Subject: Wheeled snake robot for pipe inspection

Hello,

We inspect sewers and cable ducts for towns and utilities, and we build our own field equipment. Our present crawlers stop at the first drop in the pipe. We need a modular snake robot on wheels that carries on past it. We will build two a year, and our technicians must be able to part it on site to swap a section.

It must drive through straight pipes from 300 mm bore upward and get up a 300 mm step. Wherever it bends, it should reach at least 60 degrees in any direction. We want 0.4 m/s on the flat, slopes of 20 degrees, and 25 mm of clearance over rubble. For our vans and two-person lifting, it may be up to 2.2 m long and weigh up to 55 kg.

The head needs a live picture, its own light and a way to show the pipe's shape. It must also carry a further sensor of 0.5 kg.

The robot runs on 24 V. Our reels carry two 6 mm cables. One is a 25 V supply, limited to 4 A, with a female four-pin M12 plug, A-coded: 1 plus, 3 minus, 2 and 4 the stop loop. The other is a network line with a male D-coded M12 plug. Without either, the robot must work by radio for 20 minutes.

A stop at the operator's end, and another on the robot, must cut all motor power. A dead robot has to come out on our recovery line, which pulls straight back with 460 N through a shackle with an 8 mm pin. Crews handle the robot, so it must be plain to see where it turns.

The pipes are drained and checked for gas, but damp and gritty. We hose equipment down afterwards.

We have a general machine shop with sheet metal, welding and assembly. Outside suppliers do castings, forgings, mouldings, printing, gears, rubber, heat treatment, coatings and electronics.

Regards,
Field Equipment

**Design reasoning**

**How many modules a 300 mm step needs**

A single chassis on wheels that fit a 300 mm pipe cannot climb a 300 mm step, so the front of the chain must rise and reach over. I space the axles 320 mm apart and put each joint centre 150 mm behind one axle and 170 mm ahead of the next. If the second joint raises two modules in line by 38 degrees, the front tyres stand 300 mm up.

At 47 kg for six modules, each module with its share of the joints weighs 7.8 kg. Two of them weigh 15.7 kg, centred 0.31 m from the joint. That is 48 N m, and the 0.5 kg sensor 0.64 m out adds 3, so the joint lifts 51 N m. About the third axle the moment is 78 N m. With five modules, the two behind that axle would give only 77 N x (0.32 + 0.64) m = 74 N m, and the robot would tip. Six give 147 N m. A seventh would make the robot 2.25 m long, which is over the limit.

**A joint that bends every way**

The plain choice is two crossed hinges, but each may then have to carry the full 51 N m. I use three axes that meet in one point instead: a roll, a swivel slanted at 45 degrees, and a second roll. With the raised modules in line, the swivel feels at most 0.707 of the lifting moment, 36 N m. In a straight joint with its slant upright, vertical bending does not load the motors at all; the reducer bearings take it. That suits the joint behind the third module, which holds the raised end down with up to 78 N m.

The rolls must turn against the swivel to keep the modules upright. Each axis can travel 180 degrees either way. The tyres limit the bend: the controller ends it at 75 degrees sideways or straight down, and at 68 where modules lean or bend aslant downward.

**One drive for fifteen axes**

A worm drive would hold its load with no power, but it would also lock a dead robot in the shape of the last bend. I choose hollow strain wave units, 160 to 1, as yet with no brakes. A 50 W brushless motor of 0.07 N m drives each through 12 and 80 teeth, 1,067 to 1 in all.

| Axis | Needed | Available, rated / peak |
|---|---|---|
| Swivel | 36 N m | 46 / 115 N m |
| Roll, two modules held out sideways at 60 degrees | 51 x sin 60 = 44 N m | 47 / 118 N m |
| Wheel, 20 degree slope | 0.84 N m | 1.2 / 2.5 N m |

The reducer is rated at 52 N m, with 120 N m peak, so the motor is the limit. The roll's margin of 7 per cent rests on an estimated mass and must be worked out again once the robot is weighed. At 75 degrees the roll would need 49 N m, so the controller must stop two raised modules at 60 sideways.

The roll motors stand behind their reducers, off the axis, inside the modules. The swivel has no such room. A motor beside its slanted axis and parallel to it would end 67 mm above the roll axis, 12 mm over the strut. A bought 45 degree bevel pair lays it along the strut instead.

**Twelve driven wheels**

On a 20 degree slope, 47.5 kg pulls back with 159 N, and I allow 5 per cent of the weight for rolling. Shared by twelve 110 mm wheels, that is 0.84 N m each. With all wheels driven the tyres need a friction of 0.36; with half of them, twice that.

Two 90 mm gear motors cannot lie end to end in the 106 mm between the side plates. They lie side by side, with 42 mm between their axes, and each turns its axle through 18 and 24 teeth. At 90 rpm the robot does 0.52 m/s. Each stainless axle runs in two 6901 bearings behind a lip seal.

**A frame that opens**

Twelve modules a year do not justify casting patterns. Each frame is bolted from milled 6061: two end plates, two side plates that reach down between the tyres, and two tie bars. The bars lie 64.5 mm above the side plates' screws, so 78 N m puts about 600 N into each. This leaves both flanks open for the board and the battery pack. Shells and belly plates are laser-cut 5052 sheet, 1.2 mm thick, and carry no main load.

The joint pieces are turned and milled. Knuckle, strut and foot are 7075, because they carry the drive torque through small dowels. Rims, cradles, the switch panel and the encoder hoods are printed in PA12, which needs no tooling. An orange ring round each joint axis shows the crew where the robot turns.

**Wires through the middle**

Outside loops would snag in a pipe. The harness runs through each hollow reducer in a guide tube of 15.5 mm bore, which is fixed to the output and shields it from the spinning input. It is tied on every body it passes, so each free length twists with one axis only. The far end of each tube carries the magnetic ring of an absolute encoder.

Each module has one controller board on a CAN bus. Four 22.2 V, 1.4 Ah packs share the 24 V bus and take the braking energy. The stop loop runs through the operator's button and a rocker on the first module, and opening it cuts motor power on every board.

**Head and tail**

The head has a camera with two lamps in one box and a ring laser in another; the laser draws the pipe's section on its wall. The tail plate takes the two M12 sockets and a tow plate with a 9 mm eye and clips for both cables. Computer and radio sit in the tail module.

**Putting it together and taking it apart**

Wheel drives and roll drives are built on their own plates and then bolted into modules. Modules and joints plug together on 104 mm spigots, each held by six radial M4 screws; a key pin allows one position only. The harness plugs pass the guide tubes one at a time, so the chain parts at any coupling with no wire cut. Packs, belly plates, shells and wheels go on last.

**Check against the brief**

- 300 mm pipe: met when straight. The tyres ride up the wall, the crown is then 245 mm above their lowest point, and the highest screw heads are at 216 mm.
- 300 mm step: the reach and the lifting torque are there. The whole climb is to be tested.
- Bend of 60 degrees: met, 68 in the worst direction.
- Speed: met, 0.52 m/s.
- 20 degree slope: met in torque. Grip on wet pipe is to be tested.
- Clearance of 25 mm: met, 33 mm under the belly plate.
- Length: met, 1.93 m over lamps and tow plate.
- Mass: 47 kg by estimate, to be weighed. Brakes and sealed housings will add to it; above 50 kg, two modules held out sideways take more than the roll motors' rated torque, and the motors' heat must be checked.
- Picture and light: met, with the camera and two lamps.
- Pipe shape: the ring laser is in, but its cone and the camera's angle of view have to be matched so that the whole ring is in the picture.
- 0.5 kg sensor: missed. The swivel has the torque and the roll's depends on the weighed mass, but the camera box needs tapped holes in its top wall.
- Cables and 24 V: met. Hard work takes about 9 A by estimate, so on the 4 A supply the packs still drain.
- 20 minutes free: to be tested. 5.6 Ah charged to about 90 per cent, at 9 A, gives 34 minutes. Fifteen brakes held off at an assumed 8 W each would add 5 A and leave 22 minutes. How far the radio must reach in a pipe is a question to you, and then to be tested.
- Stops: met on the cable. Running free, a bridge plug closes the loop and only the robot's own switch is left, so the operator's stop is missed there. A radio stop receiver must take the bridge plug's place, with contacts that open when its signal is lost; its supply and its seat on the tail have to be worked out. With no brakes a raised head sinks. Resistors slow it and hold nothing at rest, so it must be lowered before switching off. Each joint motor needs a spring-applied brake that holds the head but slips under the recovery pull; room for it has to be made, and its torque worked out and tested.
- Recovery at 460 N: met in the tow plate, at 3.8 MPa shear beyond the eye, where 6061-T6 yields at about 160, and 26 MPa in its two M4 screws, where even A2-70 yields at 450. Whether the pull turns back the geared joints in a bend is to be tested.
- Parting on site: met, with a shell off to free and unplug the harness.
- Visible joints: met.
- Damp, grit and hosing down: missed. The tail shell has vent holes and every shell has a gap under its skirt; the boards behind them are not sealed. Until it is sealed, the robot must be kept out of damp pipes and wiped clean. Boards, computer and packs need sealed housings, those of the packs with a pressure relief, and motors, switches and plugs must be hose-proof types; room and cooling have to be worked out.

Two more weak spots remain. With two modules held out sideways at 60 degrees and the tail straight, the robot is close to tipping: 28 N m against 30 about the middle of the outer tyres. The controller must therefore first swing the last two modules 30 degrees to the other side, which raises the 30 to 77 N x (0.2 + 0.18 + 0.34) m = 55 N m; where the tail has no room, it must not hold the two out. This is still to be programmed. And the 52 N m reducer with dowel holes in its output must be confirmed by its supplier; the standard unit is rated at 40 N m.

The model that follows has no brakes, radio stop, sealing or holes for the sensor yet. I won't release the robot to your crews before all four are in.

design.py (build123d, millimetres) builds the pieces and their assembly, and ends with product, the parts list, where each made piece names the folder of its shop programs. Its other words: bodies: what moves as one, the first standing still; joins: how the copies of a body hold; joints: a tree, each at 0 in the pose drawn; couples: gears, screws, belts and cables; rolls: how it runs on the floor; order: each copy with the way it comes from, and how far; show: about six seconds of the product at work; along: threaded on before the wire is fixed; yearly: how many are made in a year; spec: the ratings, loads, sizes and flows of such a product; drives: what moves each axis; tools: tool points with their payload; harnesses: wires and cables with their ends, holds and runs, cut to length. Part 1 of 3:

FILE: design.py
"""Wheeled snake for pipe inspection: six drive modules, and five joints of roll, 45 degree swivel and roll."""

import math
from collections import defaultdict

from build123d import *


# ---- Chain. A module's x runs to the tail along its roll axis, from a point above its axle.
MODULES = 6
BASE = 3  # the module that the others are moved from
TO_JOINT, FROM_JOINT = 150, 170  # axle to the joint centre behind it, and on to the next axle
AXIS_HEIGHT, AXLE_DROP = 143, 88
SLANT = 45
HEADING, BENDS = -35, (29, 27, 26, 21, 6)
# Of every joint axis, each way from straight. The controller ends the swivel's travel before the tyres meet: at 120 degrees, a bend of 75,
# where upright modules bend sideways or straight down, and at 105, a bend of 68, where they lean or bend aslant downward
TRAVEL = 180

# ---- Screws and fits
PITCH = {2: 0.4, 3: 0.5, 4: 0.7, 5: 0.8, 6: 1, 8: 1.25, 16: 1.5, 18: 0.5}
CORE = {2: 1.6, 3: 2.5, 4: 3.3, 5: 4.2, 8: 6.8, 16: 14.5, 18: 17.5}
CLEAR = {2: 2.4, 3: 3.4, 4: 4.5, 5: 5.5}
CAP_HEAD = {2: (3.8, 1.5), 3: (5.5, 2.5), 4: (7, 3), 5: (8.5, 4)}  # ISO 4762: head, key
SUNK_HEAD = {3: (6.72, 2), 4: (8.96, 2.5)}  # ISO 10642
BUTTON_HEAD = {3: (5.7, 2), 4: (7.6, 2.5)}  # ISO 7380
LEAD_IN = 0.5
PLAY = 0.04  # off the diameter of a spigot
SHEET_HOLE, CLINCH_HOLE = 3.8, 4.2  # for M3 screws and clinch nuts in rolled or bent sheet
DOWEL, DOWEL_IN, SMALL_DOWEL = (4, 10), 6, (3, 14)  # ISO 2338 m6
PRESS, SLIP = -0.01, 0.03  # on the diameter of a reamed hole
DOWEL_SLOT = 1  # so much longer than wide

# ---- Drive module
BODY_R, BODY_END, BODY_BOTTOM, BODY_CORNER, BODY_CHAMFER = 70, 83, -58, 12, 2.5
FRAME_END, FRAME_R = 68, 68.75  # inner face of a bulkhead, and the rebate that the shell lies in
SHELL_T, SHELL_END, SKIRT = 1.2, 78, -30
SHELL_SCREW_X, SKIRT_SCREW_Z = 73, -22
BULKHEAD_RIM, BULKHEAD_WEB, END_PLATE_WEB = 4, 2.5, 4
SIDE_Y, SIDE_T, SIDE_LOW, SIDE_HIGH = 53, 16, -21, 57.7  # side plate; heights from the axle
SIDE_SCREWS, SIDE_KNEE = (52, 41), 31.5  # heights from the axle
KEEL_END, KEEL_CORNER = 48, 3.5  # the part of a module that reaches down between its tyres, with the wheel drives
SIDE_DOWELS, SIDE_DOWEL_IN = ((4, 35.5), (12.5, 46.5)), 9  # from the inner face and the axle
LEDGE, LEDGE_WALL = (110, 3, 8), (25, 3)  # over the tyre's inner edge, on a wall that stands proud of the side plate
GAP_L, GAP_TOP, GAP_DEPTH, GAP_CORNER = 100, -19, 22, 4  # between ledge and skirt, and on down behind the wall
BAR, BAR_Z, BAR_GROOVE = 8, 23, (8.1, 1.5)  # tie bars, let into the end plates
BELLY_T, BELLY_BEND, BELLY_CORNER, BELLY_SCREW_AT, DRAIN_D = 1.2, 3, 6, 7, 3
BOARD, BOARD_SCREW_X, BOARD_SLOT = (124, 59, 1.6), 48, 2  # it stands in the side plate's slot, outside the tie bar
PORT_D, PORT_X = 40, -46  # round opening over the switches
VENT_D, VENT_XS, VENT_ANGLES = 3, range(-60, 61, 20), range(-66, 67, 22)
HATCH_END, HATCH_ANGLE, HATCH_LAP, HATCH_SCREW_X = 63, 30, 9, 59
AERIAL_X, AERIAL_ANGLE, AERIAL_LENGTH, AERIAL_RISE = -15, 58, 90, 15
PACK, PACK_Y, PACK_Z, PACK_MODULES = (105, 25, 38), -53.5, -26, (2, 3, 4, 5)
STRAP_W, STRAP_T, STRAP_WAY, CRADLE_SCREW = 20, 1.2, 1.8, (40, -58)

# ---- Joint drive, on the reducer's axis: z = 0 is the seat of its flange, the output looks up
REDUCER_D, REDUCER_FLANGE_D, REDUCER_FLANGE_T, REDUCER_DEPTH = 74, 95, 8, 25.5  # strain wave unit, size 20
REDUCER_PCD, REDUCER_SCREWS, REDUCER_RATIO, REDUCER_BORE = 84, 12, 160, 21
OUTPUT_D, OUTPUT_Z, OUTPUT_PCD, OUTPUT_SCREWS = 62, 19, 46, 8
INPUT_D, INPUT_Z, INPUT_PCD, HOLLOW_SHAFT_D = 34, -31.5, 27.5, 26
FLOOR_T, PILOT_DEPTH = 5, 0.6  # of what is screwed to an output
JOINT_MODULE, GEAR_TEETH, PINION_TEETH, PINION_SHIFT, BACKLASH = 0.6, 80, 12, 0.3, 0.06
GEAR_Z, GEAR_BORE, MESH = (-34, -29), 20, 27.8
ROLL_PINION_Z, FLAT_START = (4, 11.5), 2.5  # from the motor's face
CAP_Z = (-39, -35.5)  # end wall of bell and motor mount
MOTOR_D, MOTOR_L, MOTOR_PILOT, MOTOR_PCD, MOTOR_SHAFT, ROLL_SHAFT_L, SWIVEL_SHAFT_L = 30, 42, 12, 20, 4, 12, 7.5
PINION_PLAY, SHAFT_FLAT = 0.03, 1.5  # a joint's pinion is driven by the shaft's flat, and kept on by retaining compound
TUBE_D, TUBE_PLAY, TUBE_BORE, TUBE_END, TUBE_MOUTH = 19, 0.06, 15.5, -46, 2.5
BUSH_D, BUSH_FLANGE = 21, (24, 0.8)  # it centres the tube beside the encoder, and shuts the gear room
CODE_RING, CODE_RING_Z, TUBE_THREAD, TUBE_THREAD_L = (24, 20, 4), -43.5, 18, 4.2
NUT_D, NUT_L, NUT_THREAD, NUT_LIP, NUT_MOUTH = 22, 5.5, 2.5, 1.7, 1.5  # the ring's hub; the harness slides on its lip
NUT_BORE = 18.1  # closed by the pressed ring, it still passes over the tube's thread
LOCK_D, LOCK_L, LOCK_RAMP = 18.07, 0.5, 0.3  # a greased land at the tube's shoulder, which locks the nut in its last turn
READER, READER_R, READER_SCREWS = (12, 20, 5), 18.3, ((20, -7), (20, 7))
READER_PEGS, PEG_D = ((15.5, -6), (15.5, 6)), 2.5  # they set its air gap of 0.3
ROLL_SEAT = 66  # from the middle of the module
ROLL_MOTOR_ANGLES, READER_ANGLE = {1: 135, -1: -45}, -135  # rear and front end; reader from motor
POST, SHORT_POST, POST_R, POST_ANGLE = (30, 3), (20, 3), 23, 185  # length and stud; the angle is from the motor

# ---- Joint. Swivel pieces stand on the slanted axis, z = 0 at the joint centre and +z toward the yoke.
RING_D, RING_BORE, RING_W = 114, 108, 10
FLANGE_D, FLANGE_END = 112, 104
COLLAR_D, COLLAR_PLAY, COLLAR_T, COLLAR_SCREWS, COLLAR_CLOCK = 104, 0.08, 8.5, 6, -8  # module coupling
KEY_PIN_ANGLE, KEY_NOTCH = -38, (4.1, 7)  # a collar enters its flange one way only
SWIVEL_SEAT, HOUSING_D, HOUSING_TOP = -1, 110, 22
KNUCKLE_R, KNUCKLE_RIM, KNUCKLE_BACK, KNUCKLE_ROOM = 55, -2, -15, 59  # the disc beside the slanted ring
WEDGE_W, WEDGE_TIP, WEDGE_TAPER = 82, -49, 35  # the wedge from that disc to the roll flange; its cheeks close in toward the disc's lower edge
CHIN_Z, CHIN_SLOPE = -24, 18  # the wedge's underside, from the flange
KNUCKLE_SCREWS = [(y, z) for y in (-33, 33) for z in (5, -17)]
KNUCKLE_DOWELS, KNUCKLE_POST = ((-33, -6), (33, -6)), (-14.5, 5.5)
STRUT_W, STRUT_TOP, STRUT_T, STRUT_BEVEL, HEEL_X, HEEL_Z, HEEL_R = 32, 55, 6, 1, 40, 38, 4
FOOT_W, FOOT_TOP = 54, -7
SEAT_IN, SEAT_OUT, SEAT_SCREW, SEAT_SCREW_Y, SEAT_GRIP = 41, 53.5, 47, 11, 5  # of strut and foot on the housing
STRUT_SCREWS, FOOT_SCREWS = ((-9, 44), (9, 44)), ((-21, -15), (21, -15))  # into them through the collar
STRUT_DOWEL, FOOT_DOWEL, YOKE_POST = (0, 44), (13, -17.5), (6, 20)  # on the collar

# ---- Swivel gearing: a bevel pair turns the drive by 45 degrees, onto a pinion shaft beside the input gear
APEX_Z, BEVEL_MODULE, BEVEL_TEETH, BEVEL_FACE, BEVEL_BACK, BEVEL_ROOM = 31, 0.5, 20, 4, 13, 12.5  # the back is from the apex
LAY_BEARING, LAY_FLANGE, LAY_SHOULDER_D, LAY_FLOAT = (4, 7, 2.5), (8.2, 0.6), 5, 0.15  # MF74
PLATE_D, PLATE_HOLE, PLATE_TOP, GEAR_ROOM, GEAR_ROOF = 80, 36, 27.5, 50.5, 33.5
HOOD_T = 2
DOME_D, MOUNT_W, MOUNT_BACK, NOSE_BACK, NOSE_FOOT, MOUNT_TOP = 54.5, 28, 21, 15, 40, 51
EARS, EAR_R, EAR_W, EAR_TOP = (90, 125, 225, 315), 47.5, 10, 31.5
DOWEL_EARS, EAR_DOWEL_R, EAR_DOWEL_IN = EARS[1::2], 41, 5

# ---- Wheel drive, on the axle: z = 0 is the side plate's inner face, +z points out
TYRE_D, TYRE_Z, STUD, STUDS, STUD_ROWS = 110, (22, 68), 4.2, 40, 6
RIM_D, RIM_WALL, RIM_WEB = 78, 2, 3
HEX_AF, HEX_Z, AXLE_Z = 12, (43.5, 49.5), (4.5, 61)  # 12 mm model wheel hexagon
WHEEL_MODULE, WHEEL_TEETH, WHEEL_PINION_TEETH, WHEEL_GEAR_Z = 1, 24, 18, (7.5, 13.5)
GEAR_SEAT_D, KEY, KEY_DEPTH, KEY_Z, SET_SCREW_Z = 10, (3, 8), 1.8, 12.7, 5.3
BEARING, BEARING_Z, SEAL, SEAL_Z = (12, 24, 6), (18, 28), (15, 24, 5), 37  # 6901
GEARHEAD_D, GEARHEAD_PILOT, GEARHEAD_PCD, GEARHEAD_SHAFT, GEAR_MOTOR_L = 32, 21, 26, 6, 90
GEARHEAD_FLAT = 2.5  # from the axis of its shaft
GEAR_WALL, AXLE_SPIGOT, AXLE_BOSS, AXLE_FLANGE_T = 3, 32, 31, 3
AXLE_SCREWS = [(x, y) for x in (-19.5, 40.5) for y in (-14.5, 14.5)]

# ---- Head and tail, on the end plates: z runs out of the module, y is up
HEAD_L, HEAD_H, HEAD_WALL, HEAD_END_WALL = 85, 80, 3, 7
CAMERA_BOX, LASER_BOX, LID_T = (1, 39.5), (-41, -21), 1.5
LID_SCREWS = [(y, z) for y in (-34, 34) for z in (31, 79)]
CAMERA, CAMERA_X, CAMERA_Z, WINDOW_D, LENS_HOLE, LAMP_Y = 29, 18.5, 32, 20, 17, 22
LASER_D, LASER_L, LASER_AT = 12, 58, (-29.5, 28)
HEAD_SCREWS = [(x, y) for x in (CAMERA_X, LASER_AT[0]) for y in (-24, 24)]
HEAD_WAYS, HEAD_WAY_D, GROMMET_BORES = ((CAMERA_X, 0), (LASER_AT[0], 0)), 10, (4.5, 3)
PANEL_Z, ROCKER_PITCH = 62, 16
ROCKER_TABS = (7, 7.5)  # two poles
PANEL_FOOT, PANEL_FOOT_TOP, PANEL_ARM_W, PANEL_SCREWS = (4.5, 52, 18), 56, 32, ((-21, 51), (21, 51))
SOCKETS, TETHER_D = ((31, 22), (-31, 22)), 6
TOW, TOW_STEM, TOW_BAR, TOW_EYE, TOW_SCREW_Y = (76, 72, 8), 28, 18, 9, 9  # plate for the cable clips and a recovery line
CLIP_T, CLIP_W, CLIP_REACH = 1.2, 10, 11
COMPUTER, COMPUTER_X, COMPUTER_POST = (90.17, 95.89), -3, (30, 4)  # PC/104
COMPUTER_HOLES = (5.08, 5.08), (85.09, 5.08), (8.89, 90.81), (82.55, 90.81)  # PC/104, seen on the side of its parts

# ---- Sizes that follow
SIN = math.sin(math.radians(SLANT))
WHEEL_MESH = WHEEL_MODULE * (WHEEL_TEETH + WHEEL_PINION_TEETH) / 2
FRAME_SCREWS = [(side * x, y) for side in (-1, 1) for x, y in
                [(SIDE_Y + BAR / 2, BAR_Z), *((SIDE_Y + SIDE_T / 2, h - AXLE_DROP) for h in SIDE_SCREWS)]]
FRAME_DOWELS = [(side * (SIDE_Y + z), h - AXLE_DROP) for side in (-1, 1) for z, h in SIDE_DOWELS]
BOARD_Y, BOARD_Z, SIDE_TOP = SIDE_Y + BAR + BOARD[2], BAR_Z + (BAR - BOARD[1]) / 2, SIDE_HIGH - AXLE_DROP
BOARD_SCREWS = [(x, BAR_Z - BOARD_Z) for x in (-BOARD_SCREW_X, BOARD_SCREW_X)]
SLOT_Z = BOARD_Y - SIDE_Y - BOARD_SLOT / 2
FLOOR_Z, FLANGE_TOP = OUTPUT_Z + FLOOR_T, FLANGE_END - ROLL_SEAT
KNUCKLE_FACE, YOKE_FACE = FLANGE_END - TO_JOINT, FROM_JOINT - FLANGE_END
DOME_TOP, BUSH_SEAT, REDUCER_ROOF = SWIVEL_SEAT - CAP_Z[0], SWIVEL_SEAT - CAP_Z[1], SWIVEL_SEAT + REDUCER_DEPTH + 0.5
BEVEL_HEEL = BEVEL_MODULE * BEVEL_TEETH / 2 / math.tan(math.radians(SLANT / 2))
BEVEL_TOE = BEVEL_HEEL - BEVEL_FACE * math.cos(math.radians(SLANT / 2))
COMPUTER_SCREWS = [(COMPUTER_X + COMPUTER[0] / 2 - x, y - COMPUTER[1] / 2) for x, y in COMPUTER_HOLES]
TOW_TOP, TOW_X = SOCKETS[0][1] - TETHER_D / 2 - CLIP_T, TOW[0] - TOW_BAR / 2
TOW_SCREWS = [(side * TOW_SCREW_Y, TOW_TOP - TOW[2] / 2) for side in (-1, 1)]
UP, DOWN = (Align.CENTER, Align.CENTER, Align.MIN), (Align.CENTER, Align.CENTER, Align.MAX)


def frame(origin, x, z):
    return Plane(origin=origin, x_dir=x, z_dir=z).location


def ring_of(diameter, count, z=0, start=0):
    return [Rot(0, 0, start + k * 360 / count) * Pos(diameter / 2, 0, z) for k in range(count)]


def radial(diameter, count, z, start=COLLAR_CLOCK):
    return [spot * Rot(0, 90, 0) for spot in ring_of(diameter, count, z, start)]


def on_shell(x, angle, radius=BODY_R):
    """A place on the round of a module, so many degrees from its top toward +y."""
    return Rot(-angle, 0, 0) * Pos(x, 0, radius)


def on_skirt(x, side, radius=BODY_R):
    return Pos(x, side * radius, SKIRT_SCREW_Z) * Rot(-90 * side, 0, 0)


def slanted(across, along):
    """A point of the swivel's own x and z, as x and z of the yoke."""
    return (along + across) * SIN, (along - across) * SIN


FLIP = Rot(180, 0, 0)
END = {side: frame((0, 0, 0), (0, side, 0), (side, 0, 0)) for side in (-1, 1)}  # front, rear
SIDE = {side: frame((0, side * SIDE_Y, -AXLE_DROP), (-side, 0, 0), (0, side, 0)) for side in (-1, 1)}
SWIVEL, UNSWIVEL = Rot(0, SLANT, 0), Rot(0, -SLANT, 0)
SWIVEL_REDUCER = SWIVEL * Pos(0, 0, SWIVEL_SEAT) * FLIP
MOTOR_SEAT = frame((APEX_Z * SIN + BEVEL_BACK + FLAT_START, MESH, APEX_Z * SIN), (0, -1, 0), (-1, 0, 0))
SWIVEL_MOTOR = MOTOR_SEAT * Rot(0, 0, -45)
BOARD_PLACE = frame((0, BOARD_Y, BOARD_Z), (1, 0, 0), (0, -1, 0))
MOTOR_WALL = CAP_Z[1] - CAP_Z[0]
MOTOR_SCREWS = ring_of(MOTOR_PCD, 2, MOTOR_WALL, 45)
OUTPUT_DOWELS = ring_of(OUTPUT_PCD, 2, OUTPUT_Z, 180 / OUTPUT_SCREWS)  # they take the output's torque
HATCH_SCREWS = [spot for x in (-HATCH_SCREW_X, HATCH_SCREW_X) for spot in (on_shell(x, 0), on_skirt(x, -1))]
CRADLE_SCREWS = [Pos(side * CRADLE_SCREW[0], -SIDE_Y, CRADLE_SCREW[1]) * Rot(-90, 0, 0) for side in (-1, 1)]


# ======== Features ========

def bore(d, depth):
    Cylinder(d / 2, depth, align=DOWN, mode=Mode.SUBTRACT)


def tapped(d, depth):
    """A blind thread, with the tap drill three pitches deeper."""
    bore(d, depth)
    bore(CORE[d], depth + 3 * PITCH[d])


def dowel_seat(dowel=DOWEL, depth=DOWEL_IN):
    """The hole that a dowel is pressed into, so deep."""
    bore(dowel[0] + PRESS, depth + 1)


def dowel_hole(dowel=DOWEL, pressed=DOWEL_IN):
    """The hole that slips over the rest of it."""
    bore(dowel[0] + SLIP, dowel[1] - pressed + 0.6)


def countersunk(d, depth):
    head = SUNK_HEAD[d][0] / 2
    bore(CLEAR[d], depth)
    with Locations((0, 0, 0.5)):
        Cone(1, head + 0.5, head - 0.5, align=DOWN, mode=Mode.SUBTRACT)


def counterbored(d, wide, depth, above):
    """A screw's hole under its seat, and room for the head above."""
    bore(CLEAR[d], depth)
    Cylinder(wide / 2, above, align=UP, mode=Mode.SUBTRACT)


def outline(points, plane=Plane.XZ):
    return plane * Face(Wire.make_polygon(points))


def inside_corners(sketch):
    face = sketch.face()
    return [corner for corner in face.vertices() if sum(face.is_inside(Vector(corner) + spot.position) for spot in ring_of(0.2, 48, start=1)) > 25]


def turned(profile, mode=Mode.ADD):
    revolve(outline(profile), Axis.Z, mode=mode)


def round_mouth(part, radius):
    """Rounds the upper end of a turned piece's bore."""
    fillet(part.edges().filter_by(GeomType.CIRCLE).group_by(Axis.Z)[-1].sort_by(SortBy.RADIUS)[0], radius)


def sleeve(outer, inner, z0, z1, edge=0.3):
    """The profile of a ring with its four edges broken."""
    a, b = inner / 2, outer / 2
    return [(a + edge, z0), (b - edge, z0), (b, z0 + edge), (b, z1 - edge), (b - edge, z1), (a + edge, z1), (a, z1 - edge), (a, z0 + edge)]


def tip_diameter(module, teeth, shift=0):
    return module * (teeth + 2 + 2 * shift)


def toothed(module, teeth, z, shift=0):
    """The section of a 20 degree involute gear at height z, with a tooth on +x."""
    pressure, pitch = math.radians(20), module * teeth / 2
    base, tip, root = pitch * math.cos(pressure), pitch + module * (1 + shift), pitch - module * (1.25 - shift)
    thick = math.pi * pitch / teeth + 2 * shift * module * math.tan(pressure) - BACKLASH
    start = max(base, root)

    def point(tooth, r, side):
        roll = math.acos(min(base / r, 1))
        half = thick / pitch / 2 + math.tan(pressure) - pressure - math.tan(roll) + roll
        angle = 2 * math.pi * tooth / teeth + side * half
        return r * math.cos(angle), r * math.sin(angle), z

    edges = []
    for k in range(teeth):
        for side in (-1, 1):
            edges.append(Edge.make_three_point_arc(*(point(k, r, side) for r in (start, (start + tip) / 2, tip))))
            if start > root:
                edges.append(Edge.make_line(point(k, root, side), point(k, start, side)))
        edges.append(Edge.make_three_point_arc(*(point(k, tip, side) for side in (-1, 0, 1))))
        edges.append(Edge.make_line(point(k, root, 1), point(k + 1, root, -1)))
    return Face(Wire(edges))


def flatted_bore(shaft, flat):
    """A pinion's bore: the flat of the motor's shaft drives it."""
    with BuildSketch() as section:
        Circle((shaft + PINION_PLAY) / 2)
        with Locations((flat + (shaft + PINION_PLAY) / 2, 0)):
            Rectangle(shaft, shaft, mode=Mode.SUBTRACT)
    return section.sketch


def body_section(inset=0, z=0):
    """A module seen from its end: round on top, with straight sides."""
    r = BODY_R - inset
    with BuildSketch() as section:
        Circle(r)
        Rectangle(2 * r, r, align=(Align.CENTER, Align.MAX), mode=Mode.SUBTRACT)
        Rectangle(2 * r, -BODY_BOTTOM - inset, align=(Align.CENTER, Align.MAX))
        fillet(section.vertices().group_by(Axis.Y)[0], BODY_CORNER - inset)
    return Pos(0, 0, z) * section.sketch


# ======== Drive module ========

def frame_end(depth):
    """What bulkhead, nose plate and tail plate share: lip, rebate, screw holes and a pocket of that depth."""
    lip, rebate, inside = body_section(0, SHELL_END), body_section(BODY_R - FRAME_R, FRAME_END), body_section(BULKHEAD_RIM)
    with BuildPart() as plate:
        extrude(lip, BODY_END - SHELL_END)
        chamfer(plate.edges().group_by(Axis.Z)[-1], BODY_CHAMFER)
        extrude(rebate, SHELL_END - FRAME_END)
        with BuildSketch(Plane.XY.offset(FRAME_END)) as pocket:
            add(inside)
            with Locations((0, BODY_R - 12)):
                Rectangle(2 * SIDE_Y, 3 * BODY_R, align=(Align.CENTER, Align.MAX), mode=Mode.INTERSECT)
            fillet([v for v in pocket.vertices() if abs(v.Y) > 1], 6.5)
        extrude(amount=depth, mode=Mode.SUBTRACT)
        with BuildSketch(Plane.XY.offset(FRAME_END)):  # slots against weight
            with Locations((-SIDE_Y - 7, 0), (SIDE_Y + 7, 0)):
                SlotOverall(32, 10, rotation=90)
        extrude(amount=BODY_END - FRAME_END - BULKHEAD_WEB, mode=Mode.SUBTRACT)
        with Locations((-SIDE_Y - BAR, BAR_Z, FRAME_END), (SIDE_Y + BAR, BAR_Z, FRAME_END)):
            Box(3 * BAR, *BAR_GROOVE, align=UP, mode=Mode.SUBTRACT)
        with Locations(*[Pos(x, y, FRAME_END) * FLIP for x, y in FRAME_DOWELS]):
            dowel_hole(SMALL_DOWEL, SIDE_DOWEL_IN)
        with Locations(*[(x, y, BODY_END - 4.5) for x, y in FRAME_SCREWS]):
            counterbored(4, 7.5, 11, 5)
        with Locations(*[END[1].inverse() * spot for spot in shell_screws(1, FRAME_R)]):
            tapped(3, 7)
    return plate.part


def shell_screws(end, radius=BODY_R):
    x = end * SHELL_SCREW_X
    return [on_skirt(x, -1, radius), on_skirt(x, 1, radius), on_shell(x, 0, radius)]


def make_bulkhead():
    seat, r = ROLL_SEAT + REDUCER_FLANGE_T, REDUCER_D / 2
    blank = frame_end(seat - FRAME_END)
    with BuildPart() as plate:
        add(blank)
        turned([(0, seat), (r + LEAD_IN, seat), (r, seat + LEAD_IN), (r, BODY_END), (0, BODY_END)], Mode.SUBTRACT)
        with Locations(*ring_of(REDUCER_PCD, REDUCER_SCREWS, BODY_END - 3.5)):
            counterbored(3, 6, 6, 4)
    return plate.part


def make_nose_plate():
    blank = frame_end(BODY_END - FRAME_END - END_PLATE_WEB)
    with BuildPart() as plate:
        add(blank)
        for spots, d in ((HEAD_SCREWS, CLEAR[4]), (HEAD_WAYS, HEAD_WAY_D), (PANEL_SCREWS, 3)):
            with Locations(*[(x, y, BODY_END) for x, y in spots]):
                bore(d, END_PLATE_WEB)
    return plate.part


def make_tail_plate():
    blank = frame_end(BODY_END - FRAME_END - END_PLATE_WEB)
    with BuildPart() as plate:
        add(blank)
        for spots, d in ((SOCKETS, 16), (COMPUTER_SCREWS, 3), (TOW_SCREWS, CLEAR[4])):  # M16 x 1.5 for M12 panel sockets
            with Locations(*[(x, y, BODY_END) for x, y in spots]):
                bore(d, END_PLATE_WEB)
    return plate.part


TOW_CLIPS = [frame((TOW_X, y, 0), (0, -y, 0), (0, 0, 1)) for y, _ in SOCKETS]


def make_tow_plate():
    with BuildPart() as plate:
        with BuildSketch() as plan:
            Rectangle(TOW[0], TOW_STEM, align=(Align.MIN, Align.CENTER))
            with Locations((TOW_X, 0)):
                RectangleRounded(TOW_BAR, TOW[1], 3)
            fillet(inside_corners(plan), 6.5)
        extrude(amount=-TOW[2])
        with Locations((TOW_X - TOW_EYE / 3, 0)):
            bore(TOW_EYE, TOW[2])
        with Locations(*[spot * Pos(CLIP_REACH, 0) for spot in TOW_CLIPS]):
            bore(4, TOW[2])
        with Locations(*[Pos(0, y, z - TOW_TOP) * END[-1] for y, z in TOW_SCREWS]):
            tapped(4, 9.2)
    return plate.part


SIDE_DOWEL_SPOTS = {end: [Pos(end * FRAME_END, h, z) * Rot(0, 90 * end, 0) for z, h in SIDE_DOWELS] for end in (-1, 1)}


def belly_screws(y, proud=0):
    """On the two ends of the keel, in the module's frame."""
    return [Pos(end * (KEEL_END + proud), y, BELLY_SCREW_AT - AXLE_DROP) * Rot(0, 90 * end, 0) for end in (1, -1)]


def make_side_plate():
    half = [(KEEL_END, SIDE_LOW), (KEEL_END, SIDE_KNEE), (FRAME_END, SIDE_KNEE), (FRAME_END, SIDE_HIGH)]
    with BuildPart() as plate:
        extrude(outline(half + [(-x, y) for x, y in reversed(half)], Plane.XY), SIDE_T)
        fillet(plate.edges().filter_by(Axis.Z).filter_by_position(Axis.X, -KEEL_END - 1, KEEL_END + 1), KEEL_CORNER)
        with Locations((0, SIDE_HIGH, SIDE_T)):  # ledge over the tyre, and its wall
            Box(*LEDGE, align=(Align.CENTER, Align.MAX, Align.MIN))
            Box(LEDGE[0], *LEDGE_WALL, align=(Align.CENTER, Align.MAX, Align.MIN))
        with BuildSketch():  # the gap behind them
            with Locations((0, SIDE_HIGH)):
                SlotOverall(GAP_L, 2 * GAP_DEPTH)
        extrude(amount=SIDE_T, mode=Mode.SUBTRACT)
        with BuildSketch(Plane.XY.offset(GEAR_WALL)):  # room for the gears
            Circle(AXLE_SPIGOT / 2)
            with Locations((WHEEL_MESH, 0)):
                Circle(GEARHEAD_D / 2 + 1)
        extrude(amount=SIDE_T, mode=Mode.SUBTRACT)
        with BuildSketch():  # pockets against weight
            with Locations((-30, 0)):
                RectangleRounded(12, 34, 4)
            with Locations((0, 26.5)):
                RectangleRounded(70, 13, 4)
        extrude(amount=SIDE_T - GEAR_WALL, mode=Mode.SUBTRACT)
        with Locations((WHEEL_MESH, 0, GEAR_WALL)):
            bore(GEARHEAD_PILOT, GEAR_WALL)
            with Locations(*ring_of(GEARHEAD_PCD, 4, start=45)):
                bore(3.2, GEAR_WALL)
        with Locations(*[(x, y, SIDE_T) for x, y in AXLE_SCREWS]):
            tapped(3, 7)
        for side in (-1, 1):
            with Locations(*[Pos(side * FRAME_END, y, SIDE_T / 2) * Rot(0, 90 * side, 0) for y in SIDE_SCREWS]):
                tapped(4, 10.6)
            with Locations(*SIDE_DOWEL_SPOTS[side]):
                dowel_seat(SMALL_DOWEL, SIDE_DOWEL_IN)
        with Locations((0, SIDE_HIGH, SLOT_Z)):  # slot for the board
            Box(2 * FRAME_END, 2 * BOARD_SLOT, BOARD_SLOT, mode=Mode.SUBTRACT)
        with Locations(*[SIDE[-1].inverse() * spot for spot in CRADLE_SCREWS]):
            tapped(3, 7.5)
        with Locations(*[SIDE[1].inverse() * spot for spot in belly_screws(SIDE_Y + SIDE_T / 2)]):
            tapped(3, 6.5)
    return plate.part


def make_tie_bar():
    end = FRAME_END + BAR_GROOVE[1]
    with BuildPart() as bar:
        Box(2 * end, BAR, BAR)
        for side in (-1, 1):
            with Locations(Pos(side * end, 0, 0) * Rot(0, 90 * side, 0)):
                tapped(4, 12.1)
            with Locations(Pos(side * BOARD_SCREW_X, -BAR / 2, 0) * Rot(90, 0, 0)):
                bore(3, BAR)
    return bar.part


BELLY_HALF, BELLY_LAP_Z, SHELL_HALF = SIDE_Y + SIDE_T - 1, BODY_BOTTOM + BELLY_T, SHELL_END - 0.3


def make_belly_plate():  # its ends lap under the end plates, in the shell's rebate
    floor, wall = SIDE_LOW - AXLE_DROP, KEEL_END + BELLY_T
    half = [(wall, floor - BELLY_T), (wall, BODY_BOTTOM), (SHELL_HALF, BODY_BOTTOM), (SHELL_HALF, BELLY_LAP_Z), (KEEL_END, BELLY_LAP_Z), (KEEL_END, floor)]
    with BuildPart() as plate:
        extrude(outline(half + [(-x, z) for x, z in reversed(half)]), BELLY_HALF, both=True)
        bends = plate.edges().filter_by(Axis.Y).filter_by_position(Axis.X, -SHELL_SCREW_X, SHELL_SCREW_X).group_by(Axis.Z)
        fillet(bends[1] + bends[2], BELLY_BEND)
        fillet(bends[0] + bends[3], BELLY_BEND + BELLY_T)
        corners = plate.edges().filter_by(Axis.Z).group_by(Axis.X)
        fillet(corners[0] + corners[-1], BELLY_CORNER)
        with Locations((0, 0, floor)):
            bore(DRAIN_D, BELLY_T)
        with Locations(*belly_screws(SIDE_Y + SIDE_T / 2), *belly_screws(-SIDE_Y - SIDE_T / 2)):
            Cylinder(SHEET_HOLE / 2, 4, mode=Mode.SUBTRACT)
    return plate.part


def arch(radius, half_length):
    """Sheet rolled over a module, with a straight skirt on each side that is cut back over the ledge."""
    with BuildPart() as sheet:
        with BuildSketch(Plane.YZ):
            for r, mode in ((radius, Mode.ADD), (radius - SHELL_T, Mode.SUBTRACT)):
                with Locations((0, -radius)):
                    SlotCenterToCenter(2 * radius, 2 * r, rotation=90, mode=mode)
            with Locations((0, SKIRT)):
                Rectangle(3 * radius, 3 * radius, align=(Align.CENTER, Align.MAX), mode=Mode.SUBTRACT)
        extrude(amount=half_length, both=True)
        with BuildSketch(Plane.XZ):
            with Locations((0, SKIRT)):
                RectangleRounded(GAP_L, 2 * (GAP_TOP - SKIRT), GAP_CORNER)
        extrude(amount=2 * radius, both=True, mode=Mode.SUBTRACT)
    return sheet.part


def hatch_side(angle):
    """All that lies on the -y side of a line so many degrees past a module's top."""
    far, a = 2 * BODY_R, math.radians(angle)
    return outline([(0, 0), (far * math.sin(a), far * math.cos(a)), (-far, far), (-far, -far), (0, -far)], Plane.YZ)


OPENING_ANGLE = HATCH_ANGLE - 5
SHELL_SCREWS = {end: shell_screws(end) + shell_screws(-end)[:2] for end in (-1, 1)}  # the top screw is at one end only
SHELL_HOLES = {
    "plain": [(SHELL_SCREWS[-1], SHEET_HOLE)],
    "head": [(SHELL_SCREWS[1], SHEET_HOLE), ([on_shell(PORT_X, 0)], PORT_D)],
    "hatch": [(SHELL_SCREWS[-1], SHEET_HOLE), (HATCH_SCREWS, CLINCH_HOLE)],
    "tail": [(SHELL_SCREWS[-1], SHEET_HOLE), ([on_shell(x, a) for x in VENT_XS for a in VENT_ANGLES], VENT_D),
             ([on_shell(AERIAL_X, AERIAL_ANGLE)], 6.5)],
}


def shell(kind):
    sheet = arch(BODY_R, SHELL_HALF)
    with BuildPart() as cover:
        add(sheet)
        for spots, d in SHELL_HOLES[kind]:
            with Locations(*spots):
                Cylinder(d / 2, 12, mode=Mode.SUBTRACT)
        if kind == "hatch":
            extrude(hatch_side(OPENING_ANGLE), HATCH_END - HATCH_LAP, both=True, mode=Mode.SUBTRACT)
    return cover.part


def make_shell():
    return shell("plain")


def make_head_shell():
    return shell("head")


def make_hatch_shell():
    return shell("hatch")


def make_tail_shell():
    return shell("tail")


def make_hatch():
    sheet = arch(BODY_R + SHELL_T, HATCH_END)
    with BuildPart() as hatch:
        add(sheet)
        extrude(hatch_side(HATCH_ANGLE), SHELL_END, both=True, mode=Mode.INTERSECT)
        with Locations(*HATCH_SCREWS):
            Cylinder(SHEET_HOLE / 2, 12, mode=Mode.SUBTRACT)
    return hatch.part


def make_controller_board():
    with BuildPart() as board:
        with BuildSketch():
            Rectangle(*BOARD[:2])
            with Locations(*BOARD_SCREWS):
                Circle(1.6, mode=Mode.SUBTRACT)
        extrude(amount=BOARD[2])
    return board.part


def make_battery_cradle():
    with BuildPart() as cradle:
        with Locations((0, PACK_Y + 1, SIDE_TOP)):
            Box(PACK[0] + 5, PACK[1] + 2, PACK_Z - SIDE_TOP + 8, align=UP)
        with Locations((0, PACK_Y, PACK_Z)):  # open to the outside, where the pack tilts out over the tyre
            Box(PACK[0] + 0.6, *PACK[1:], align=UP, mode=Mode.SUBTRACT)
        with Locations((0, 1.5 - SIDE_Y, SIDE_TOP)):
            Box(2 * (CRADLE_SCREW[0] + 5), 3, SIDE_TOP - CRADLE_SCREW[1] + 5, align=DOWN)
        with Locations((0, PACK_Y, SIDE_TOP)):  # way for the strap, under the floor and up behind it
            Box(STRAP_W + 2, 2 * PACK[1], STRAP_WAY, align=UP, mode=Mode.SUBTRACT)
            with Locations((0, PACK[1])):
                Box(STRAP_W + 2, *PACK[1:], align=UP, mode=Mode.SUBTRACT)
        with Locations(*[spot * FLIP for spot in CRADLE_SCREWS]):
            bore(CLEAR[3], 3)
    return cradle.part


# ======== Wheel drive ========

FLANGE_FACE = SIDE_T + AXLE_FLANGE_T
BEARING_END = BEARING_Z[1] + BEARING[2]
HOUSING_END = SEAL_Z + SEAL[2]
CLIP_GROOVE = (25.2, BEARING_END, BEARING_END + 1.3)  # DIN 472
AXLE_GROOVE = (9.6, WHEEL_GEAR_Z[0] - 1.1, WHEEL_GEAR_Z[0])  # DIN 471
THREAD_RELIEF = (4.6, HEX_Z[1], HEX_Z[1] + 2)
JOURNAL_R = BEARING[0] / 2 + 0.005  # m5: the inner rings turn under the load
AXLE = [(0, AXLE_Z[0]), (4.5, AXLE_Z[0]), (GEAR_SEAT_D / 2 - 0.01, AXLE_Z[0] + LEAD_IN), (GEAR_SEAT_D / 2 - 0.01, BEARING_Z[0] + 0.2),
        (JOURNAL_R - LEAD_IN, BEARING_Z[0] + 0.2), (JOURNAL_R, BEARING_Z[0] + 0.7), (JOURNAL_R, BEARING_END),
        (SEAL[0] / 2, BEARING_END), (SEAL[0] / 2, HEX_Z[1]), (3, HEX_Z[1]), (3, AXLE_Z[1] - 0.8), (2.2, AXLE_Z[1]), (0, AXLE_Z[1])]
SPACER = sleeve(BEARING[1] - 0.1, 20.5, 0, BEARING_Z[1] - BEARING_Z[0] - BEARING[2])


def gear_blank(teeth, hub_d, hub_end, bore_d, lead=0.3):
    """The turned profile of a wheel gear, with its hub above or below the teeth."""
    tip, hub, hole = tip_diameter(WHEEL_MODULE, teeth) / 2, hub_d / 2, bore_d / 2
    face, neck = WHEEL_GEAR_Z if hub_end > WHEEL_GEAR_Z[1] else WHEEL_GEAR_Z[::-1]
    edge = math.copysign(lead, hub_end - face)
    return [(hole + lead, face), (tip, face), (tip, neck), (hub, neck), (hub, hub_end), (hole + lead, hub_end), (hole, hub_end - edge), (hole, face + edge)]


AXLE_GEAR = gear_blank(WHEEL_TEETH, 15.5, BEARING_Z[0], GEAR_SEAT_D)
WHEEL_PINION = gear_blank(WHEEL_PINION_TEETH, 14, 2.4, 2 * GEARHEAD_FLAT, 0.8)
KEYWAY_TOP = GEAR_SEAT_D / 2 + 1.4  # DIN 6885


def groove(d, z0, z1, other_d):
    turned([(d / 2, z0), (other_d / 2, z0), (other_d / 2, z1), (d / 2, z1)], Mode.SUBTRACT)


def make_axle_housing():
    spigot, seat = (AXLE_SPIGOT - PLAY) / 2, BEARING[1] / 2
    with BuildPart() as housing:
        with BuildSketch(Plane.XY.offset(SIDE_T)):
            with Locations((WHEEL_MESH / 2, 0)):
                RectangleRounded(71, 40, 5.5)
        extrude(amount=AXLE_FLANGE_T)
        turned([(0, SIDE_T - 1.5), (spigot - 0.3, SIDE_T - 1.5), (spigot, SIDE_T - 1.2), (spigot, SIDE_T), (AXLE_BOSS / 2, SIDE_T),
                (AXLE_BOSS / 2, HOUSING_END), (0, HOUSING_END)])
        turned([(0, 0), (10.25, 0), (10.25, BEARING_Z[0]), (seat, BEARING_Z[0]), (seat, HOUSING_END - LEAD_IN),
                (seat + LEAD_IN, HOUSING_END), (0, HOUSING_END)], Mode.SUBTRACT)
        groove(*CLIP_GROOVE, BEARING[0])
        with Locations(*[(x, y, FLANGE_FACE) for x, y in AXLE_SCREWS]):
            countersunk(3, AXLE_FLANGE_T)
    return housing.part


def make_bearing_spacer():
    with BuildPart() as spacer:
        turned(SPACER)
    return spacer.part


def make_axle():
    with BuildPart() as axle:
        turned(AXLE)
        groove(*AXLE_GROOVE, SEAL[0])
        groove(*THREAD_RELIEF, SEAL[0])
        with BuildSketch(Plane.XY.offset(HEX_Z[0])):
            Circle(SEAL[0])
            RegularPolygon(HEX_AF / 2, 6, major_radius=False, mode=Mode.SUBTRACT)
        extrude(amount=HEX_Z[1] - HEX_Z[0], mode=Mode.SUBTRACT)
        with BuildSketch(Plane.YZ.offset(GEAR_SEAT_D / 2 - KEY_DEPTH)):
            with Locations((0, KEY_Z)):
                SlotOverall(KEY[1], KEY[0], rotation=90)
        extrude(amount=KEY[0], mode=Mode.SUBTRACT)
    return axle.part


def make_axle_gear():
    with BuildPart() as gear:
        turned([(r + 1 if r > 10 else r, z) for r, z in AXLE_GEAR])
        extrude(toothed(WHEEL_MODULE, WHEEL_TEETH, 0), HOUSING_END, dir=(0, 0, 1), mode=Mode.INTERSECT)
        Box(KEYWAY_TOP, KEY[0], HOUSING_END, align=(Align.MIN, Align.CENTER, Align.MIN), mode=Mode.SUBTRACT)
    return gear.part


def make_wheel_pinion():
    hole = flatted_bore(GEARHEAD_SHAFT, GEARHEAD_FLAT)
    with BuildPart() as gear:
        turned([(r + 1 if r > 8 else r, z) for r, z in WHEEL_PINION])
        extrude(toothed(WHEEL_MODULE, WHEEL_PINION_TEETH, 0), SIDE_T, dir=(0, 0, 1), mode=Mode.INTERSECT)
        extrude(hole, SIDE_T, mode=Mode.SUBTRACT)
        with Locations(Pos(0, 0, SET_SCREW_Z) * Rot(0, -90, 0)):
            bore(3, 10)
    return gear.part


def make_rim():
    outer, inner, web = RIM_D / 2 - 0.05, RIM_D / 2 - RIM_WALL, HEX_Z[1] + RIM_WEB
    with BuildPart() as rim:
        turned([(3.2, HEX_Z[0]), (inner, HEX_Z[0]), (inner, TYRE_Z[0]), (outer, TYRE_Z[0]), (outer, TYRE_Z[1] - 1.5),
                (outer + 2, TYRE_Z[1] - 1.5), (outer + 2, TYRE_Z[1]), (inner, TYRE_Z[1]), (inner, HEX_Z[0] + RIM_WEB),
                (16, HEX_Z[0] + RIM_WEB), (10, web), (3.2, web)])
        for k in range(6):  # ribs of the dish
            rib = outline([(9, HEX_Z[0] + 1), (inner + 1, HEX_Z[0] + 1), (inner + 1, web), (9, web - 1)])
            extrude(Rot(0, 0, 60 * k + 30) * rib, 1.25, both=True)
        with BuildSketch(Plane.XY.offset(HEX_Z[0])):
            RegularPolygon(HEX_AF / 2 + 0.05, 6, major_radius=False)
        extrude(amount=HEX_Z[1] - HEX_Z[0], mode=Mode.SUBTRACT)
    return rim.part


# ======== Joint drives ========

def output_seat(z, way):
    """From the guide tube's bore out to the pilot that centres a piece on a reducer's output, which lies at z and looks that way."""
    r = TUBE_D / 2
    return [(r + LEAD_IN, z + way * FLOOR_T), (r, z + way * (FLOOR_T - LEAD_IN)), (r, z), (OUTPUT_D / 2, z), (OUTPUT_D / 2, z - way * PILOT_DEPTH)]


RING_SEAT = RING_BORE / 2 + 0.045  # the ring is warmed and pressed on
FLANGE_BACK = OUTPUT_Z - PILOT_DEPTH
ORANGE_RING = sleeve(RING_D, RING_BORE, 0, RING_W, LEAD_IN)
ROLL_FLANGE = [*output_seat(OUTPUT_Z, 1), (RING_SEAT - LEAD_IN, FLANGE_BACK), (RING_SEAT, FLANGE_BACK + LEAD_IN),
               (RING_SEAT, FLANGE_BACK + RING_W), (FLANGE_D / 2, FLANGE_BACK + RING_W), (FLANGE_D / 2, FLANGE_TOP),
               (COLLAR_D / 2 + LEAD_IN, FLANGE_TOP), (COLLAR_D / 2, FLANGE_TOP - LEAD_IN), (COLLAR_D / 2, FLANGE_TOP - COLLAR_T),
               (COLLAR_D / 2 - 1.2, FLANGE_TOP - COLLAR_T), (COLLAR_D / 2 - 1.2, FLOOR_Z)]
COUPLING_Z, SPIGOT_R = FLANGE_TOP - 5.3, (COLLAR_D - COLLAR_PLAY) / 2
COLLAR = [(0, -COLLAR_T), (SPIGOT_R - LEAD_IN, -COLLAR_T), (SPIGOT_R, LEAD_IN - COLLAR_T), (SPIGOT_R, 0), (0, 0)]
BELL = [(BUSH_D / 2, CAP_Z[0]), (REDUCER_D / 2 + 0.5, CAP_Z[0]), (REDUCER_D / 2 + 1.5, CAP_Z[0] + 1), (REDUCER_D / 2 + 1.5, -6),
        (REDUCER_FLANGE_D / 2 - 1, -6), (REDUCER_FLANGE_D / 2 - 1, 0), (REDUCER_D / 2 + LEAD_IN, 0), (REDUCER_D / 2, -LEAD_IN),
        (REDUCER_D / 2, CAP_Z[1]), (BUSH_D / 2, CAP_Z[1])]
SWIVEL_HOUSING = [(REDUCER_D / 2 + LEAD_IN, SWIVEL_SEAT), (RING_SEAT - LEAD_IN, SWIVEL_SEAT), (RING_SEAT, SWIVEL_SEAT + LEAD_IN),
                  (RING_SEAT, SWIVEL_SEAT + RING_W), (HOUSING_D / 2, SWIVEL_SEAT + RING_W), (HOUSING_D / 2, HOUSING_TOP - 1),
                  (HOUSING_D / 2 - 1, HOUSING_TOP), (REDUCER_D / 2, HOUSING_TOP), (REDUCER_D / 2, SWIVEL_SEAT + LEAD_IN)]
TUBE_R, CODE_SEAT_R, CODE_SHOULDER = (TUBE_D - TUBE_PLAY) / 2, TUBE_THREAD / 2 - 0.015, CODE_RING_Z + CODE_RING[2]
GUIDE_TUBE = [(TUBE_BORE / 2, TUBE_END), (CODE_SEAT_R - 0.3, TUBE_END), (CODE_SEAT_R, TUBE_END + 0.3),
              (CODE_SEAT_R, CODE_SHOULDER - LOCK_L - LOCK_RAMP), (LOCK_D / 2, CODE_SHOULDER - LOCK_L), (LOCK_D / 2, CODE_SHOULDER),
              (TUBE_R, CODE_SHOULDER), (TUBE_R, OUTPUT_Z - 1), (TUBE_D / 2 + 0.025, OUTPUT_Z), (TUBE_D / 2 + 0.025, FLOOR_Z),
              (TUBE_D / 2 + 1.3, FLOOR_Z), (TUBE_D / 2 + 1.3, FLOOR_Z + 1), (TUBE_BORE / 2, FLOOR_Z + 1)]
BUSH_R, BUSH_TOP = BUSH_D / 2 + 0.04, CAP_Z[1] + BUSH_FLANGE[1]  # its bore is reamed again once it is pressed in
TUBE_BUSH = [(TUBE_D / 2, CAP_Z[0]), (BUSH_R - 0.3, CAP_Z[0]), (BUSH_R, CAP_Z[0] + LEAD_IN), (BUSH_R, CAP_Z[1]), (BUSH_FLANGE[0] / 2, CAP_Z[1]),
             (BUSH_FLANGE[0] / 2, BUSH_TOP), (TUBE_D / 2 + LEAD_IN, BUSH_TOP), (TUBE_D / 2, BUSH_TOP - LEAD_IN)]
NUT_CORE, NUT_SPIGOT = CORE[TUBE_THREAD] / 2, CODE_RING[1] / 2 + 0.04  # the pressed ring closes the spigot on the tube's land
RING_NUT = [(NUT_BORE / 2, -CODE_RING[2]), (NUT_SPIGOT - 0.3, -CODE_RING[2]), (NUT_SPIGOT, LEAD_IN - CODE_RING[2]), (NUT_SPIGOT, 0),
            (NUT_D / 2, 0), (NUT_D / 2, NUT_L - LEAD_IN), (NUT_D / 2 - LEAD_IN, NUT_L), (TUBE_BORE / 2, NUT_L),
            (TUBE_BORE / 2, NUT_L - NUT_LIP), (NUT_CORE, NUT_L - NUT_LIP), (NUT_CORE, 0.3), (NUT_BORE / 2, 0)]
INPUT_GEAR = [(GEAR_BORE / 2, GEAR_Z[0]), *((tip_diameter(JOINT_MODULE, GEAR_TEETH) / 2, z) for z in GEAR_Z),
              (INPUT_D / 2 + LEAD_IN, GEAR_Z[1]), (INPUT_D / 2, GEAR_Z[1] - LEAD_IN), (INPUT_D / 2, INPUT_Z), (GEAR_BORE / 2, INPUT_Z)]
KNUCKLE_FLOOR, KNUCKLE_LEDGE = SWIVEL_SEAT - OUTPUT_Z, SWIVEL_SEAT - REDUCER_FLANGE_T - 3.8
KNUCKLE = [(KNUCKLE_ROOM / 2, WEDGE_TIP), (KNUCKLE_ROOM / 2, KNUCKLE_FLOOR - FLOOR_T), *output_seat(KNUCKLE_FLOOR, -1),
           (REDUCER_D / 2 + 1, KNUCKLE_FLOOR + PILOT_DEPTH), (REDUCER_D / 2 + 1, KNUCKLE_LEDGE), (REDUCER_FLANGE_D / 2 + 1, KNUCKLE_LEDGE),
           (REDUCER_FLANGE_D / 2 + 1, KNUCKLE_RIM), (KNUCKLE_R - LEAD_IN, KNUCKLE_RIM), (KNUCKLE_R, KNUCKLE_RIM - LEAD_IN), (KNUCKLE_R, WEDGE_TIP)]


def make_orange_ring():
    with BuildPart() as ring:
        turned(ORANGE_RING)
    return ring.part


def dowel_slots(output):
    """Radial slots for the dowels of an output that lies so: the pilot centres the piece, and the dowels only drive it."""
    with BuildSketch() as slot:
        SlotCenterToCenter(DOWEL_SLOT, DOWEL[0] + 2 * SLIP)
    return [output * spot * slot.face() for spot in OUTPUT_DOWELS]


def make_roll_flange():
    slots = dowel_slots(Pos())
    with BuildPart() as flange:
        turned(ROLL_FLANGE)
        with Locations(*ring_of(OUTPUT_PCD, OUTPUT_SCREWS, FLOOR_Z)):
            countersunk(4, FLOOR_T)
        extrude(slots, FLOOR_T, mode=Mode.SUBTRACT)
        with Locations(*radial(FLANGE_D, COLLAR_SCREWS, COUPLING_Z)):
            countersunk(4, 4.5)
        with Locations(*ring_of(COLLAR_D, 1, FLANGE_TOP, KEY_PIN_ANGLE)):
            Box(2 * (FLANGE_D - COLLAR_D), *KEY_NOTCH, align=DOWN, mode=Mode.SUBTRACT)
    return flange.part


def reader_holes(depth):
    for spots, d in ((READER_SCREWS, 2), (READER_PEGS, PEG_D)):
        with Locations(*spots):
            bore(d, depth)


def make_motor_bell():
    with BuildPart() as bell:
        turned(BELL)
        with Locations(*ring_of(REDUCER_PCD, REDUCER_SCREWS, start=15)):
            bore(3, 6)
        with Locations((MESH, 0, CAP_Z[1])):
            bore(MOTOR_PILOT, MOTOR_WALL)
        with Locations(*[Pos(MESH, 0, CAP_Z[0]) * Rot(0, 0, 45) * spot for spot in MOTOR_SCREWS]):
            countersunk(3, MOTOR_WALL)
        with Locations(Pos(0, 0, CAP_Z[1]) * Rot(0, 0, READER_ANGLE)):
            reader_holes(MOTOR_WALL)
        with Locations(Rot(0, 0, POST_ANGLE) * Pos(POST_R, 0, CAP_Z[1])):
            bore(3, MOTOR_WALL)
    return bell.part


def make_guide_tube():
    with BuildPart() as tube:
        turned(GUIDE_TUBE)
        round_mouth(tube, TUBE_MOUTH)
    return tube.part


def make_tube_bush():
    with BuildPart() as bush:
        turned(TUBE_BUSH)
    return bush.part


def make_ring_nut():
    with BuildPart() as nut:
        turned(RING_NUT)
        Cylinder(TUBE_THREAD / 2, NUT_THREAD, align=UP, mode=Mode.SUBTRACT)
        round_mouth(nut, NUT_MOUTH)
    return nut.part


GEAR_SCREWS = [spot * FLIP for spot in ring_of(INPUT_PCD, 3, GEAR_Z[0])]

def make_input_gear():
    with BuildPart() as gear:
        extrude(toothed(JOINT_MODULE, GEAR_TEETH, GEAR_Z[0]), GEAR_Z[1] - GEAR_Z[0], dir=(0, 0, 1))
        turned([(0, GEAR_Z[0]), (0, GEAR_Z[1]), *INPUT_GEAR[3:], INPUT_GEAR[0]], Mode.SUBTRACT)
        with Locations(*GEAR_SCREWS):
            countersunk(3, INPUT_Z - GEAR_Z[0])
    return gear.part


def make_roll_pinion():
    (low, high), hole = ROLL_PINION_Z, flatted_bore(MOTOR_SHAFT, SHAFT_FLAT)
    with BuildPart() as pinion:
        extrude(toothed(JOINT_MODULE, PINION_TEETH, low, PINION_SHIFT), high - low, dir=(0, 0, 1))
        extrude(hole, high, mode=Mode.SUBTRACT)
    return pinion.part


PINION_R = tip_diameter(JOINT_MODULE, PINION_TEETH, PINION_SHIFT) / 2
LAY_TEETH_Z = SWIVEL_SEAT - GEAR_Z[1], SWIVEL_SEAT - GEAR_Z[0] + 0.3
LAY_JOURNALS = [(LAY_BEARING[0] - 0.01, PLATE_TOP - LAY_BEARING[2] + LAY_FLOAT, PLATE_TOP + LAY_FLOAT),  # it slides in the lower bearing
                (LAY_BEARING[0] + 0.01, APEX_Z + BEVEL_TOE, APEX_Z + BEVEL_BACK + LAY_BEARING[2])]  # the mean fit of m5 in a normal bore


def lay_shaft(tip=PINION_R, stock=0):
    """The turned profile of the swivel's pinion shaft, with so much left on its journals for grinding."""
    (low, foot, shoulder), (high, neck, top) = [(d / 2 + stock, *span) for d, *span in LAY_JOURNALS]
    r, (under, over) = LAY_SHOULDER_D / 2, LAY_TEETH_Z
    return [(0, foot), (low - stock - 0.3, foot), (low, foot + stock + 0.3), (low, shoulder), (r, shoulder), (r, under), (tip, under), (tip, over),
            (r, over), (r, neck), (high, neck), (high, top - stock - 0.3), (high - stock - 0.3, top), (0, top)]


def make_swivel_pinion():
    with BuildPart() as pinion:
        turned(lay_shaft(PINION_R + 1))
        extrude(toothed(JOINT_MODULE, PINION_TEETH, 0, PINION_SHIFT), MOUNT_TOP, dir=(0, 0, 1), mode=Mode.INTERSECT)
        with Locations((SHAFT_FLAT + MOTOR_SHAFT / 2, 0, APEX_Z + BEVEL_TOE)):
            Box(MOTOR_SHAFT, MOTOR_SHAFT, BEVEL_BACK, align=UP, mode=Mode.SUBTRACT)
    return pinion.part


# ======== Joint frames ========

CHIN = UNSWIVEL * Pos(KNUCKLE_FACE, 0, CHIN_Z) * Rot(0, CHIN_SLOPE, 0)


def wedge_section():
    """The knuckle's wedge seen along the swivel axis: four flat cheeks, all as far from it."""
    with BuildSketch() as section:
        Rectangle(3 * KNUCKLE_R, WEDGE_W)
        for side in (-1, 1):
            with Locations(Rot(0, 0, side * (90 - WEDGE_TAPER)) * Pos(WEDGE_W / 2, 0)):
                Rectangle(KNUCKLE_R, 4 * KNUCKLE_R, align=(Align.MIN, Align.CENTER), mode=Mode.SUBTRACT)
    return section.sketch


def make_knuckle():
    wedge, slots = wedge_section(), dowel_slots(UNSWIVEL * SWIVEL_REDUCER)
    with BuildPart() as knuckle:
        turned(KNUCKLE)
        with BuildSketch(Plane.XY.offset(KNUCKLE_BACK)):  # cheeks
            Circle(KNUCKLE_R + 1)
            add(wedge, mode=Mode.SUBTRACT)
        extrude(amount=WEDGE_TIP, mode=Mode.SUBTRACT)
        with Locations(CHIN):
            Box(5 * KNUCKLE_R, 3 * KNUCKLE_R, KNUCKLE_R, align=DOWN, mode=Mode.SUBTRACT)
        with Locations(UNSWIVEL * Pos(KNUCKLE_FACE, 0, 0) * END[-1]):  # the flat that its collar is screwed to
            Box(3 * KNUCKLE_R, 3 * KNUCKLE_R, KNUCKLE_R, align=UP, mode=Mode.SUBTRACT)
            with Locations(*KNUCKLE_SCREWS):
                tapped(5, 9.5)
            with Locations(*KNUCKLE_DOWELS):
                dowel_seat()
        with Locations(*[spot * FLIP for spot in ring_of(OUTPUT_PCD, OUTPUT_SCREWS, KNUCKLE_FLOOR - FLOOR_T)]):
            countersunk(4, FLOOR_T)
        extrude(slots, FLOOR_T, mode=Mode.SUBTRACT)
        with Locations((*KNUCKLE_POST, KNUCKLE_FLOOR)):
            bore(3, FLOOR_T)
    return knuckle.part


KEY_PIN = radial(2 * SPIGOT_R, 1, -COLLAR_T / 2, KEY_PIN_ANGLE)[0]


def collar(screws, dowels, windows, posts=()):
    """The spigot that plugs into a roll flange; z = 0 is its outer face."""
    with BuildPart() as disc:
        turned(COLLAR)
        for spots, d in ((screws, CLEAR[5]), (dowels, DOWEL[0] + SLIP), (posts, 3)):
            for spot in spots:
                with Locations(spot):
                    bore(d, COLLAR_T)
        with Locations(KEY_PIN):
            dowel_seat()
        with Locations(*radial(COLLAR_D, COLLAR_SCREWS, COUPLING_Z - FLANGE_TOP)):
            tapped(4, 9.2)
        extrude(windows, -COLLAR_T, mode=Mode.SUBTRACT)
    return disc.part


def make_knuckle_collar():
    with BuildSketch() as window:
        with Locations((0, -9)):
            SlotOverall(60, 46, rotation=90)
    return collar(KNUCKLE_SCREWS, KNUCKLE_DOWELS, window.sketch)


def make_yoke_collar():
    motor = Vector(-MESH, APEX_Z * SIN)
    with BuildSketch() as windows:
        Circle(16)  # for the harness
        SlotCenterPoint(motor * 1.5, motor, MOTOR_D + 1)
        SlotCenterPoint(motor / 2, motor, 16)  # for the motor's leads
        with Locations((0, -35), (31, 18)):
            Circle(12)
        with Locations(STRUT_DOWEL):  # the foot's dowel places the collar, the strut's only clocks it
            SlotCenterToCenter(DOWEL_SLOT, DOWEL[0] + 2 * SLIP, rotation=90)
    return collar(STRUT_SCREWS + FOOT_SCREWS, [FOOT_DOWEL], windows.sketch, [YOKE_POST])


SEAT_SCREWS = {side: [Pos(side * SEAT_SCREW, y, HOUSING_TOP) for y in (-SEAT_SCREW_Y, SEAT_SCREW_Y)] for side in (-1, 1)}  # strut, foot
SEAT_DOWELS = {side: Pos(side * SEAT_SCREW, 0, HOUSING_TOP) for side in (-1, 1)}  # they take the swivel's torque


def ears(z, angles=EARS, radius=EAR_R):
    return [Rot(0, 0, angle) * Pos(radius, 0, z) for angle in angles]


def make_swivel_housing():
    with BuildPart() as housing:
        turned(SWIVEL_HOUSING)
        with Locations(*[spot * FLIP for spot in ring_of(REDUCER_PCD, REDUCER_SCREWS, SWIVEL_SEAT)]):
            tapped(3, 9)
        with Locations(*SEAT_SCREWS[-1], *SEAT_SCREWS[1]):
            tapped(4, 9)
        with Locations(*SEAT_DOWELS.values()):
            dowel_seat()
        with Locations(*ears(HOUSING_TOP)):
            tapped(3, 7.5)
        with Locations(*ears(HOUSING_TOP, DOWEL_EARS, EAR_DOWEL_R)):
            dowel_seat(SMALL_DOWEL, EAR_DOWEL_IN)
    return housing.part


STRUT_NOSE, STRUT_TOE = slanted(-SEAT_OUT, HOUSING_TOP), slanted(-SEAT_IN, HOUSING_TOP)
STRUT = [STRUT_NOSE, STRUT_TOE, (STRUT_TOE[0] + STRUT_TOP - STRUT_T - STRUT_TOE[1], STRUT_TOP - STRUT_T), (HEEL_X, STRUT_TOP - STRUT_T),
         (HEEL_X, HEEL_Z), (YOKE_FACE, HEEL_Z), (YOKE_FACE, STRUT_TOP), (STRUT_NOSE[0] + STRUT_TOP - STRUT_NOSE[1], STRUT_TOP)]
FOOT_TOE, FOOT_HEEL = slanted(SEAT_IN, HOUSING_TOP), slanted(SEAT_OUT, HOUSING_TOP)
FOOT = [FOOT_TOE, FOOT_HEEL, (YOKE_FACE, FOOT_HEEL[1]), (YOKE_FACE, FOOT_TOP), (FOOT_TOE[0] + FOOT_TOP - FOOT_TOE[1], FOOT_TOP)]
YOKE_COLLAR, KNUCKLE_COLLAR = Pos(YOKE_FACE, 0, 0) * END[-1], Pos(KNUCKLE_FACE, 0, 0) * END[1]


def yoke_holes(side, collar_screws, collar_dowel):
    with Locations(*[SWIVEL * spot * Pos(0, 0, SEAT_GRIP) for spot in SEAT_SCREWS[side]]):
        counterbored(4, 7.5, SEAT_GRIP, 20)
    with Locations(SWIVEL * SEAT_DOWELS[side] * FLIP):
        dowel_hole()
    with Locations(*[YOKE_COLLAR * Pos(spot) * FLIP for spot in collar_screws]):
        tapped(5, 9.5)
    with Locations(YOKE_COLLAR * Pos(collar_dowel) * FLIP):
        dowel_seat()
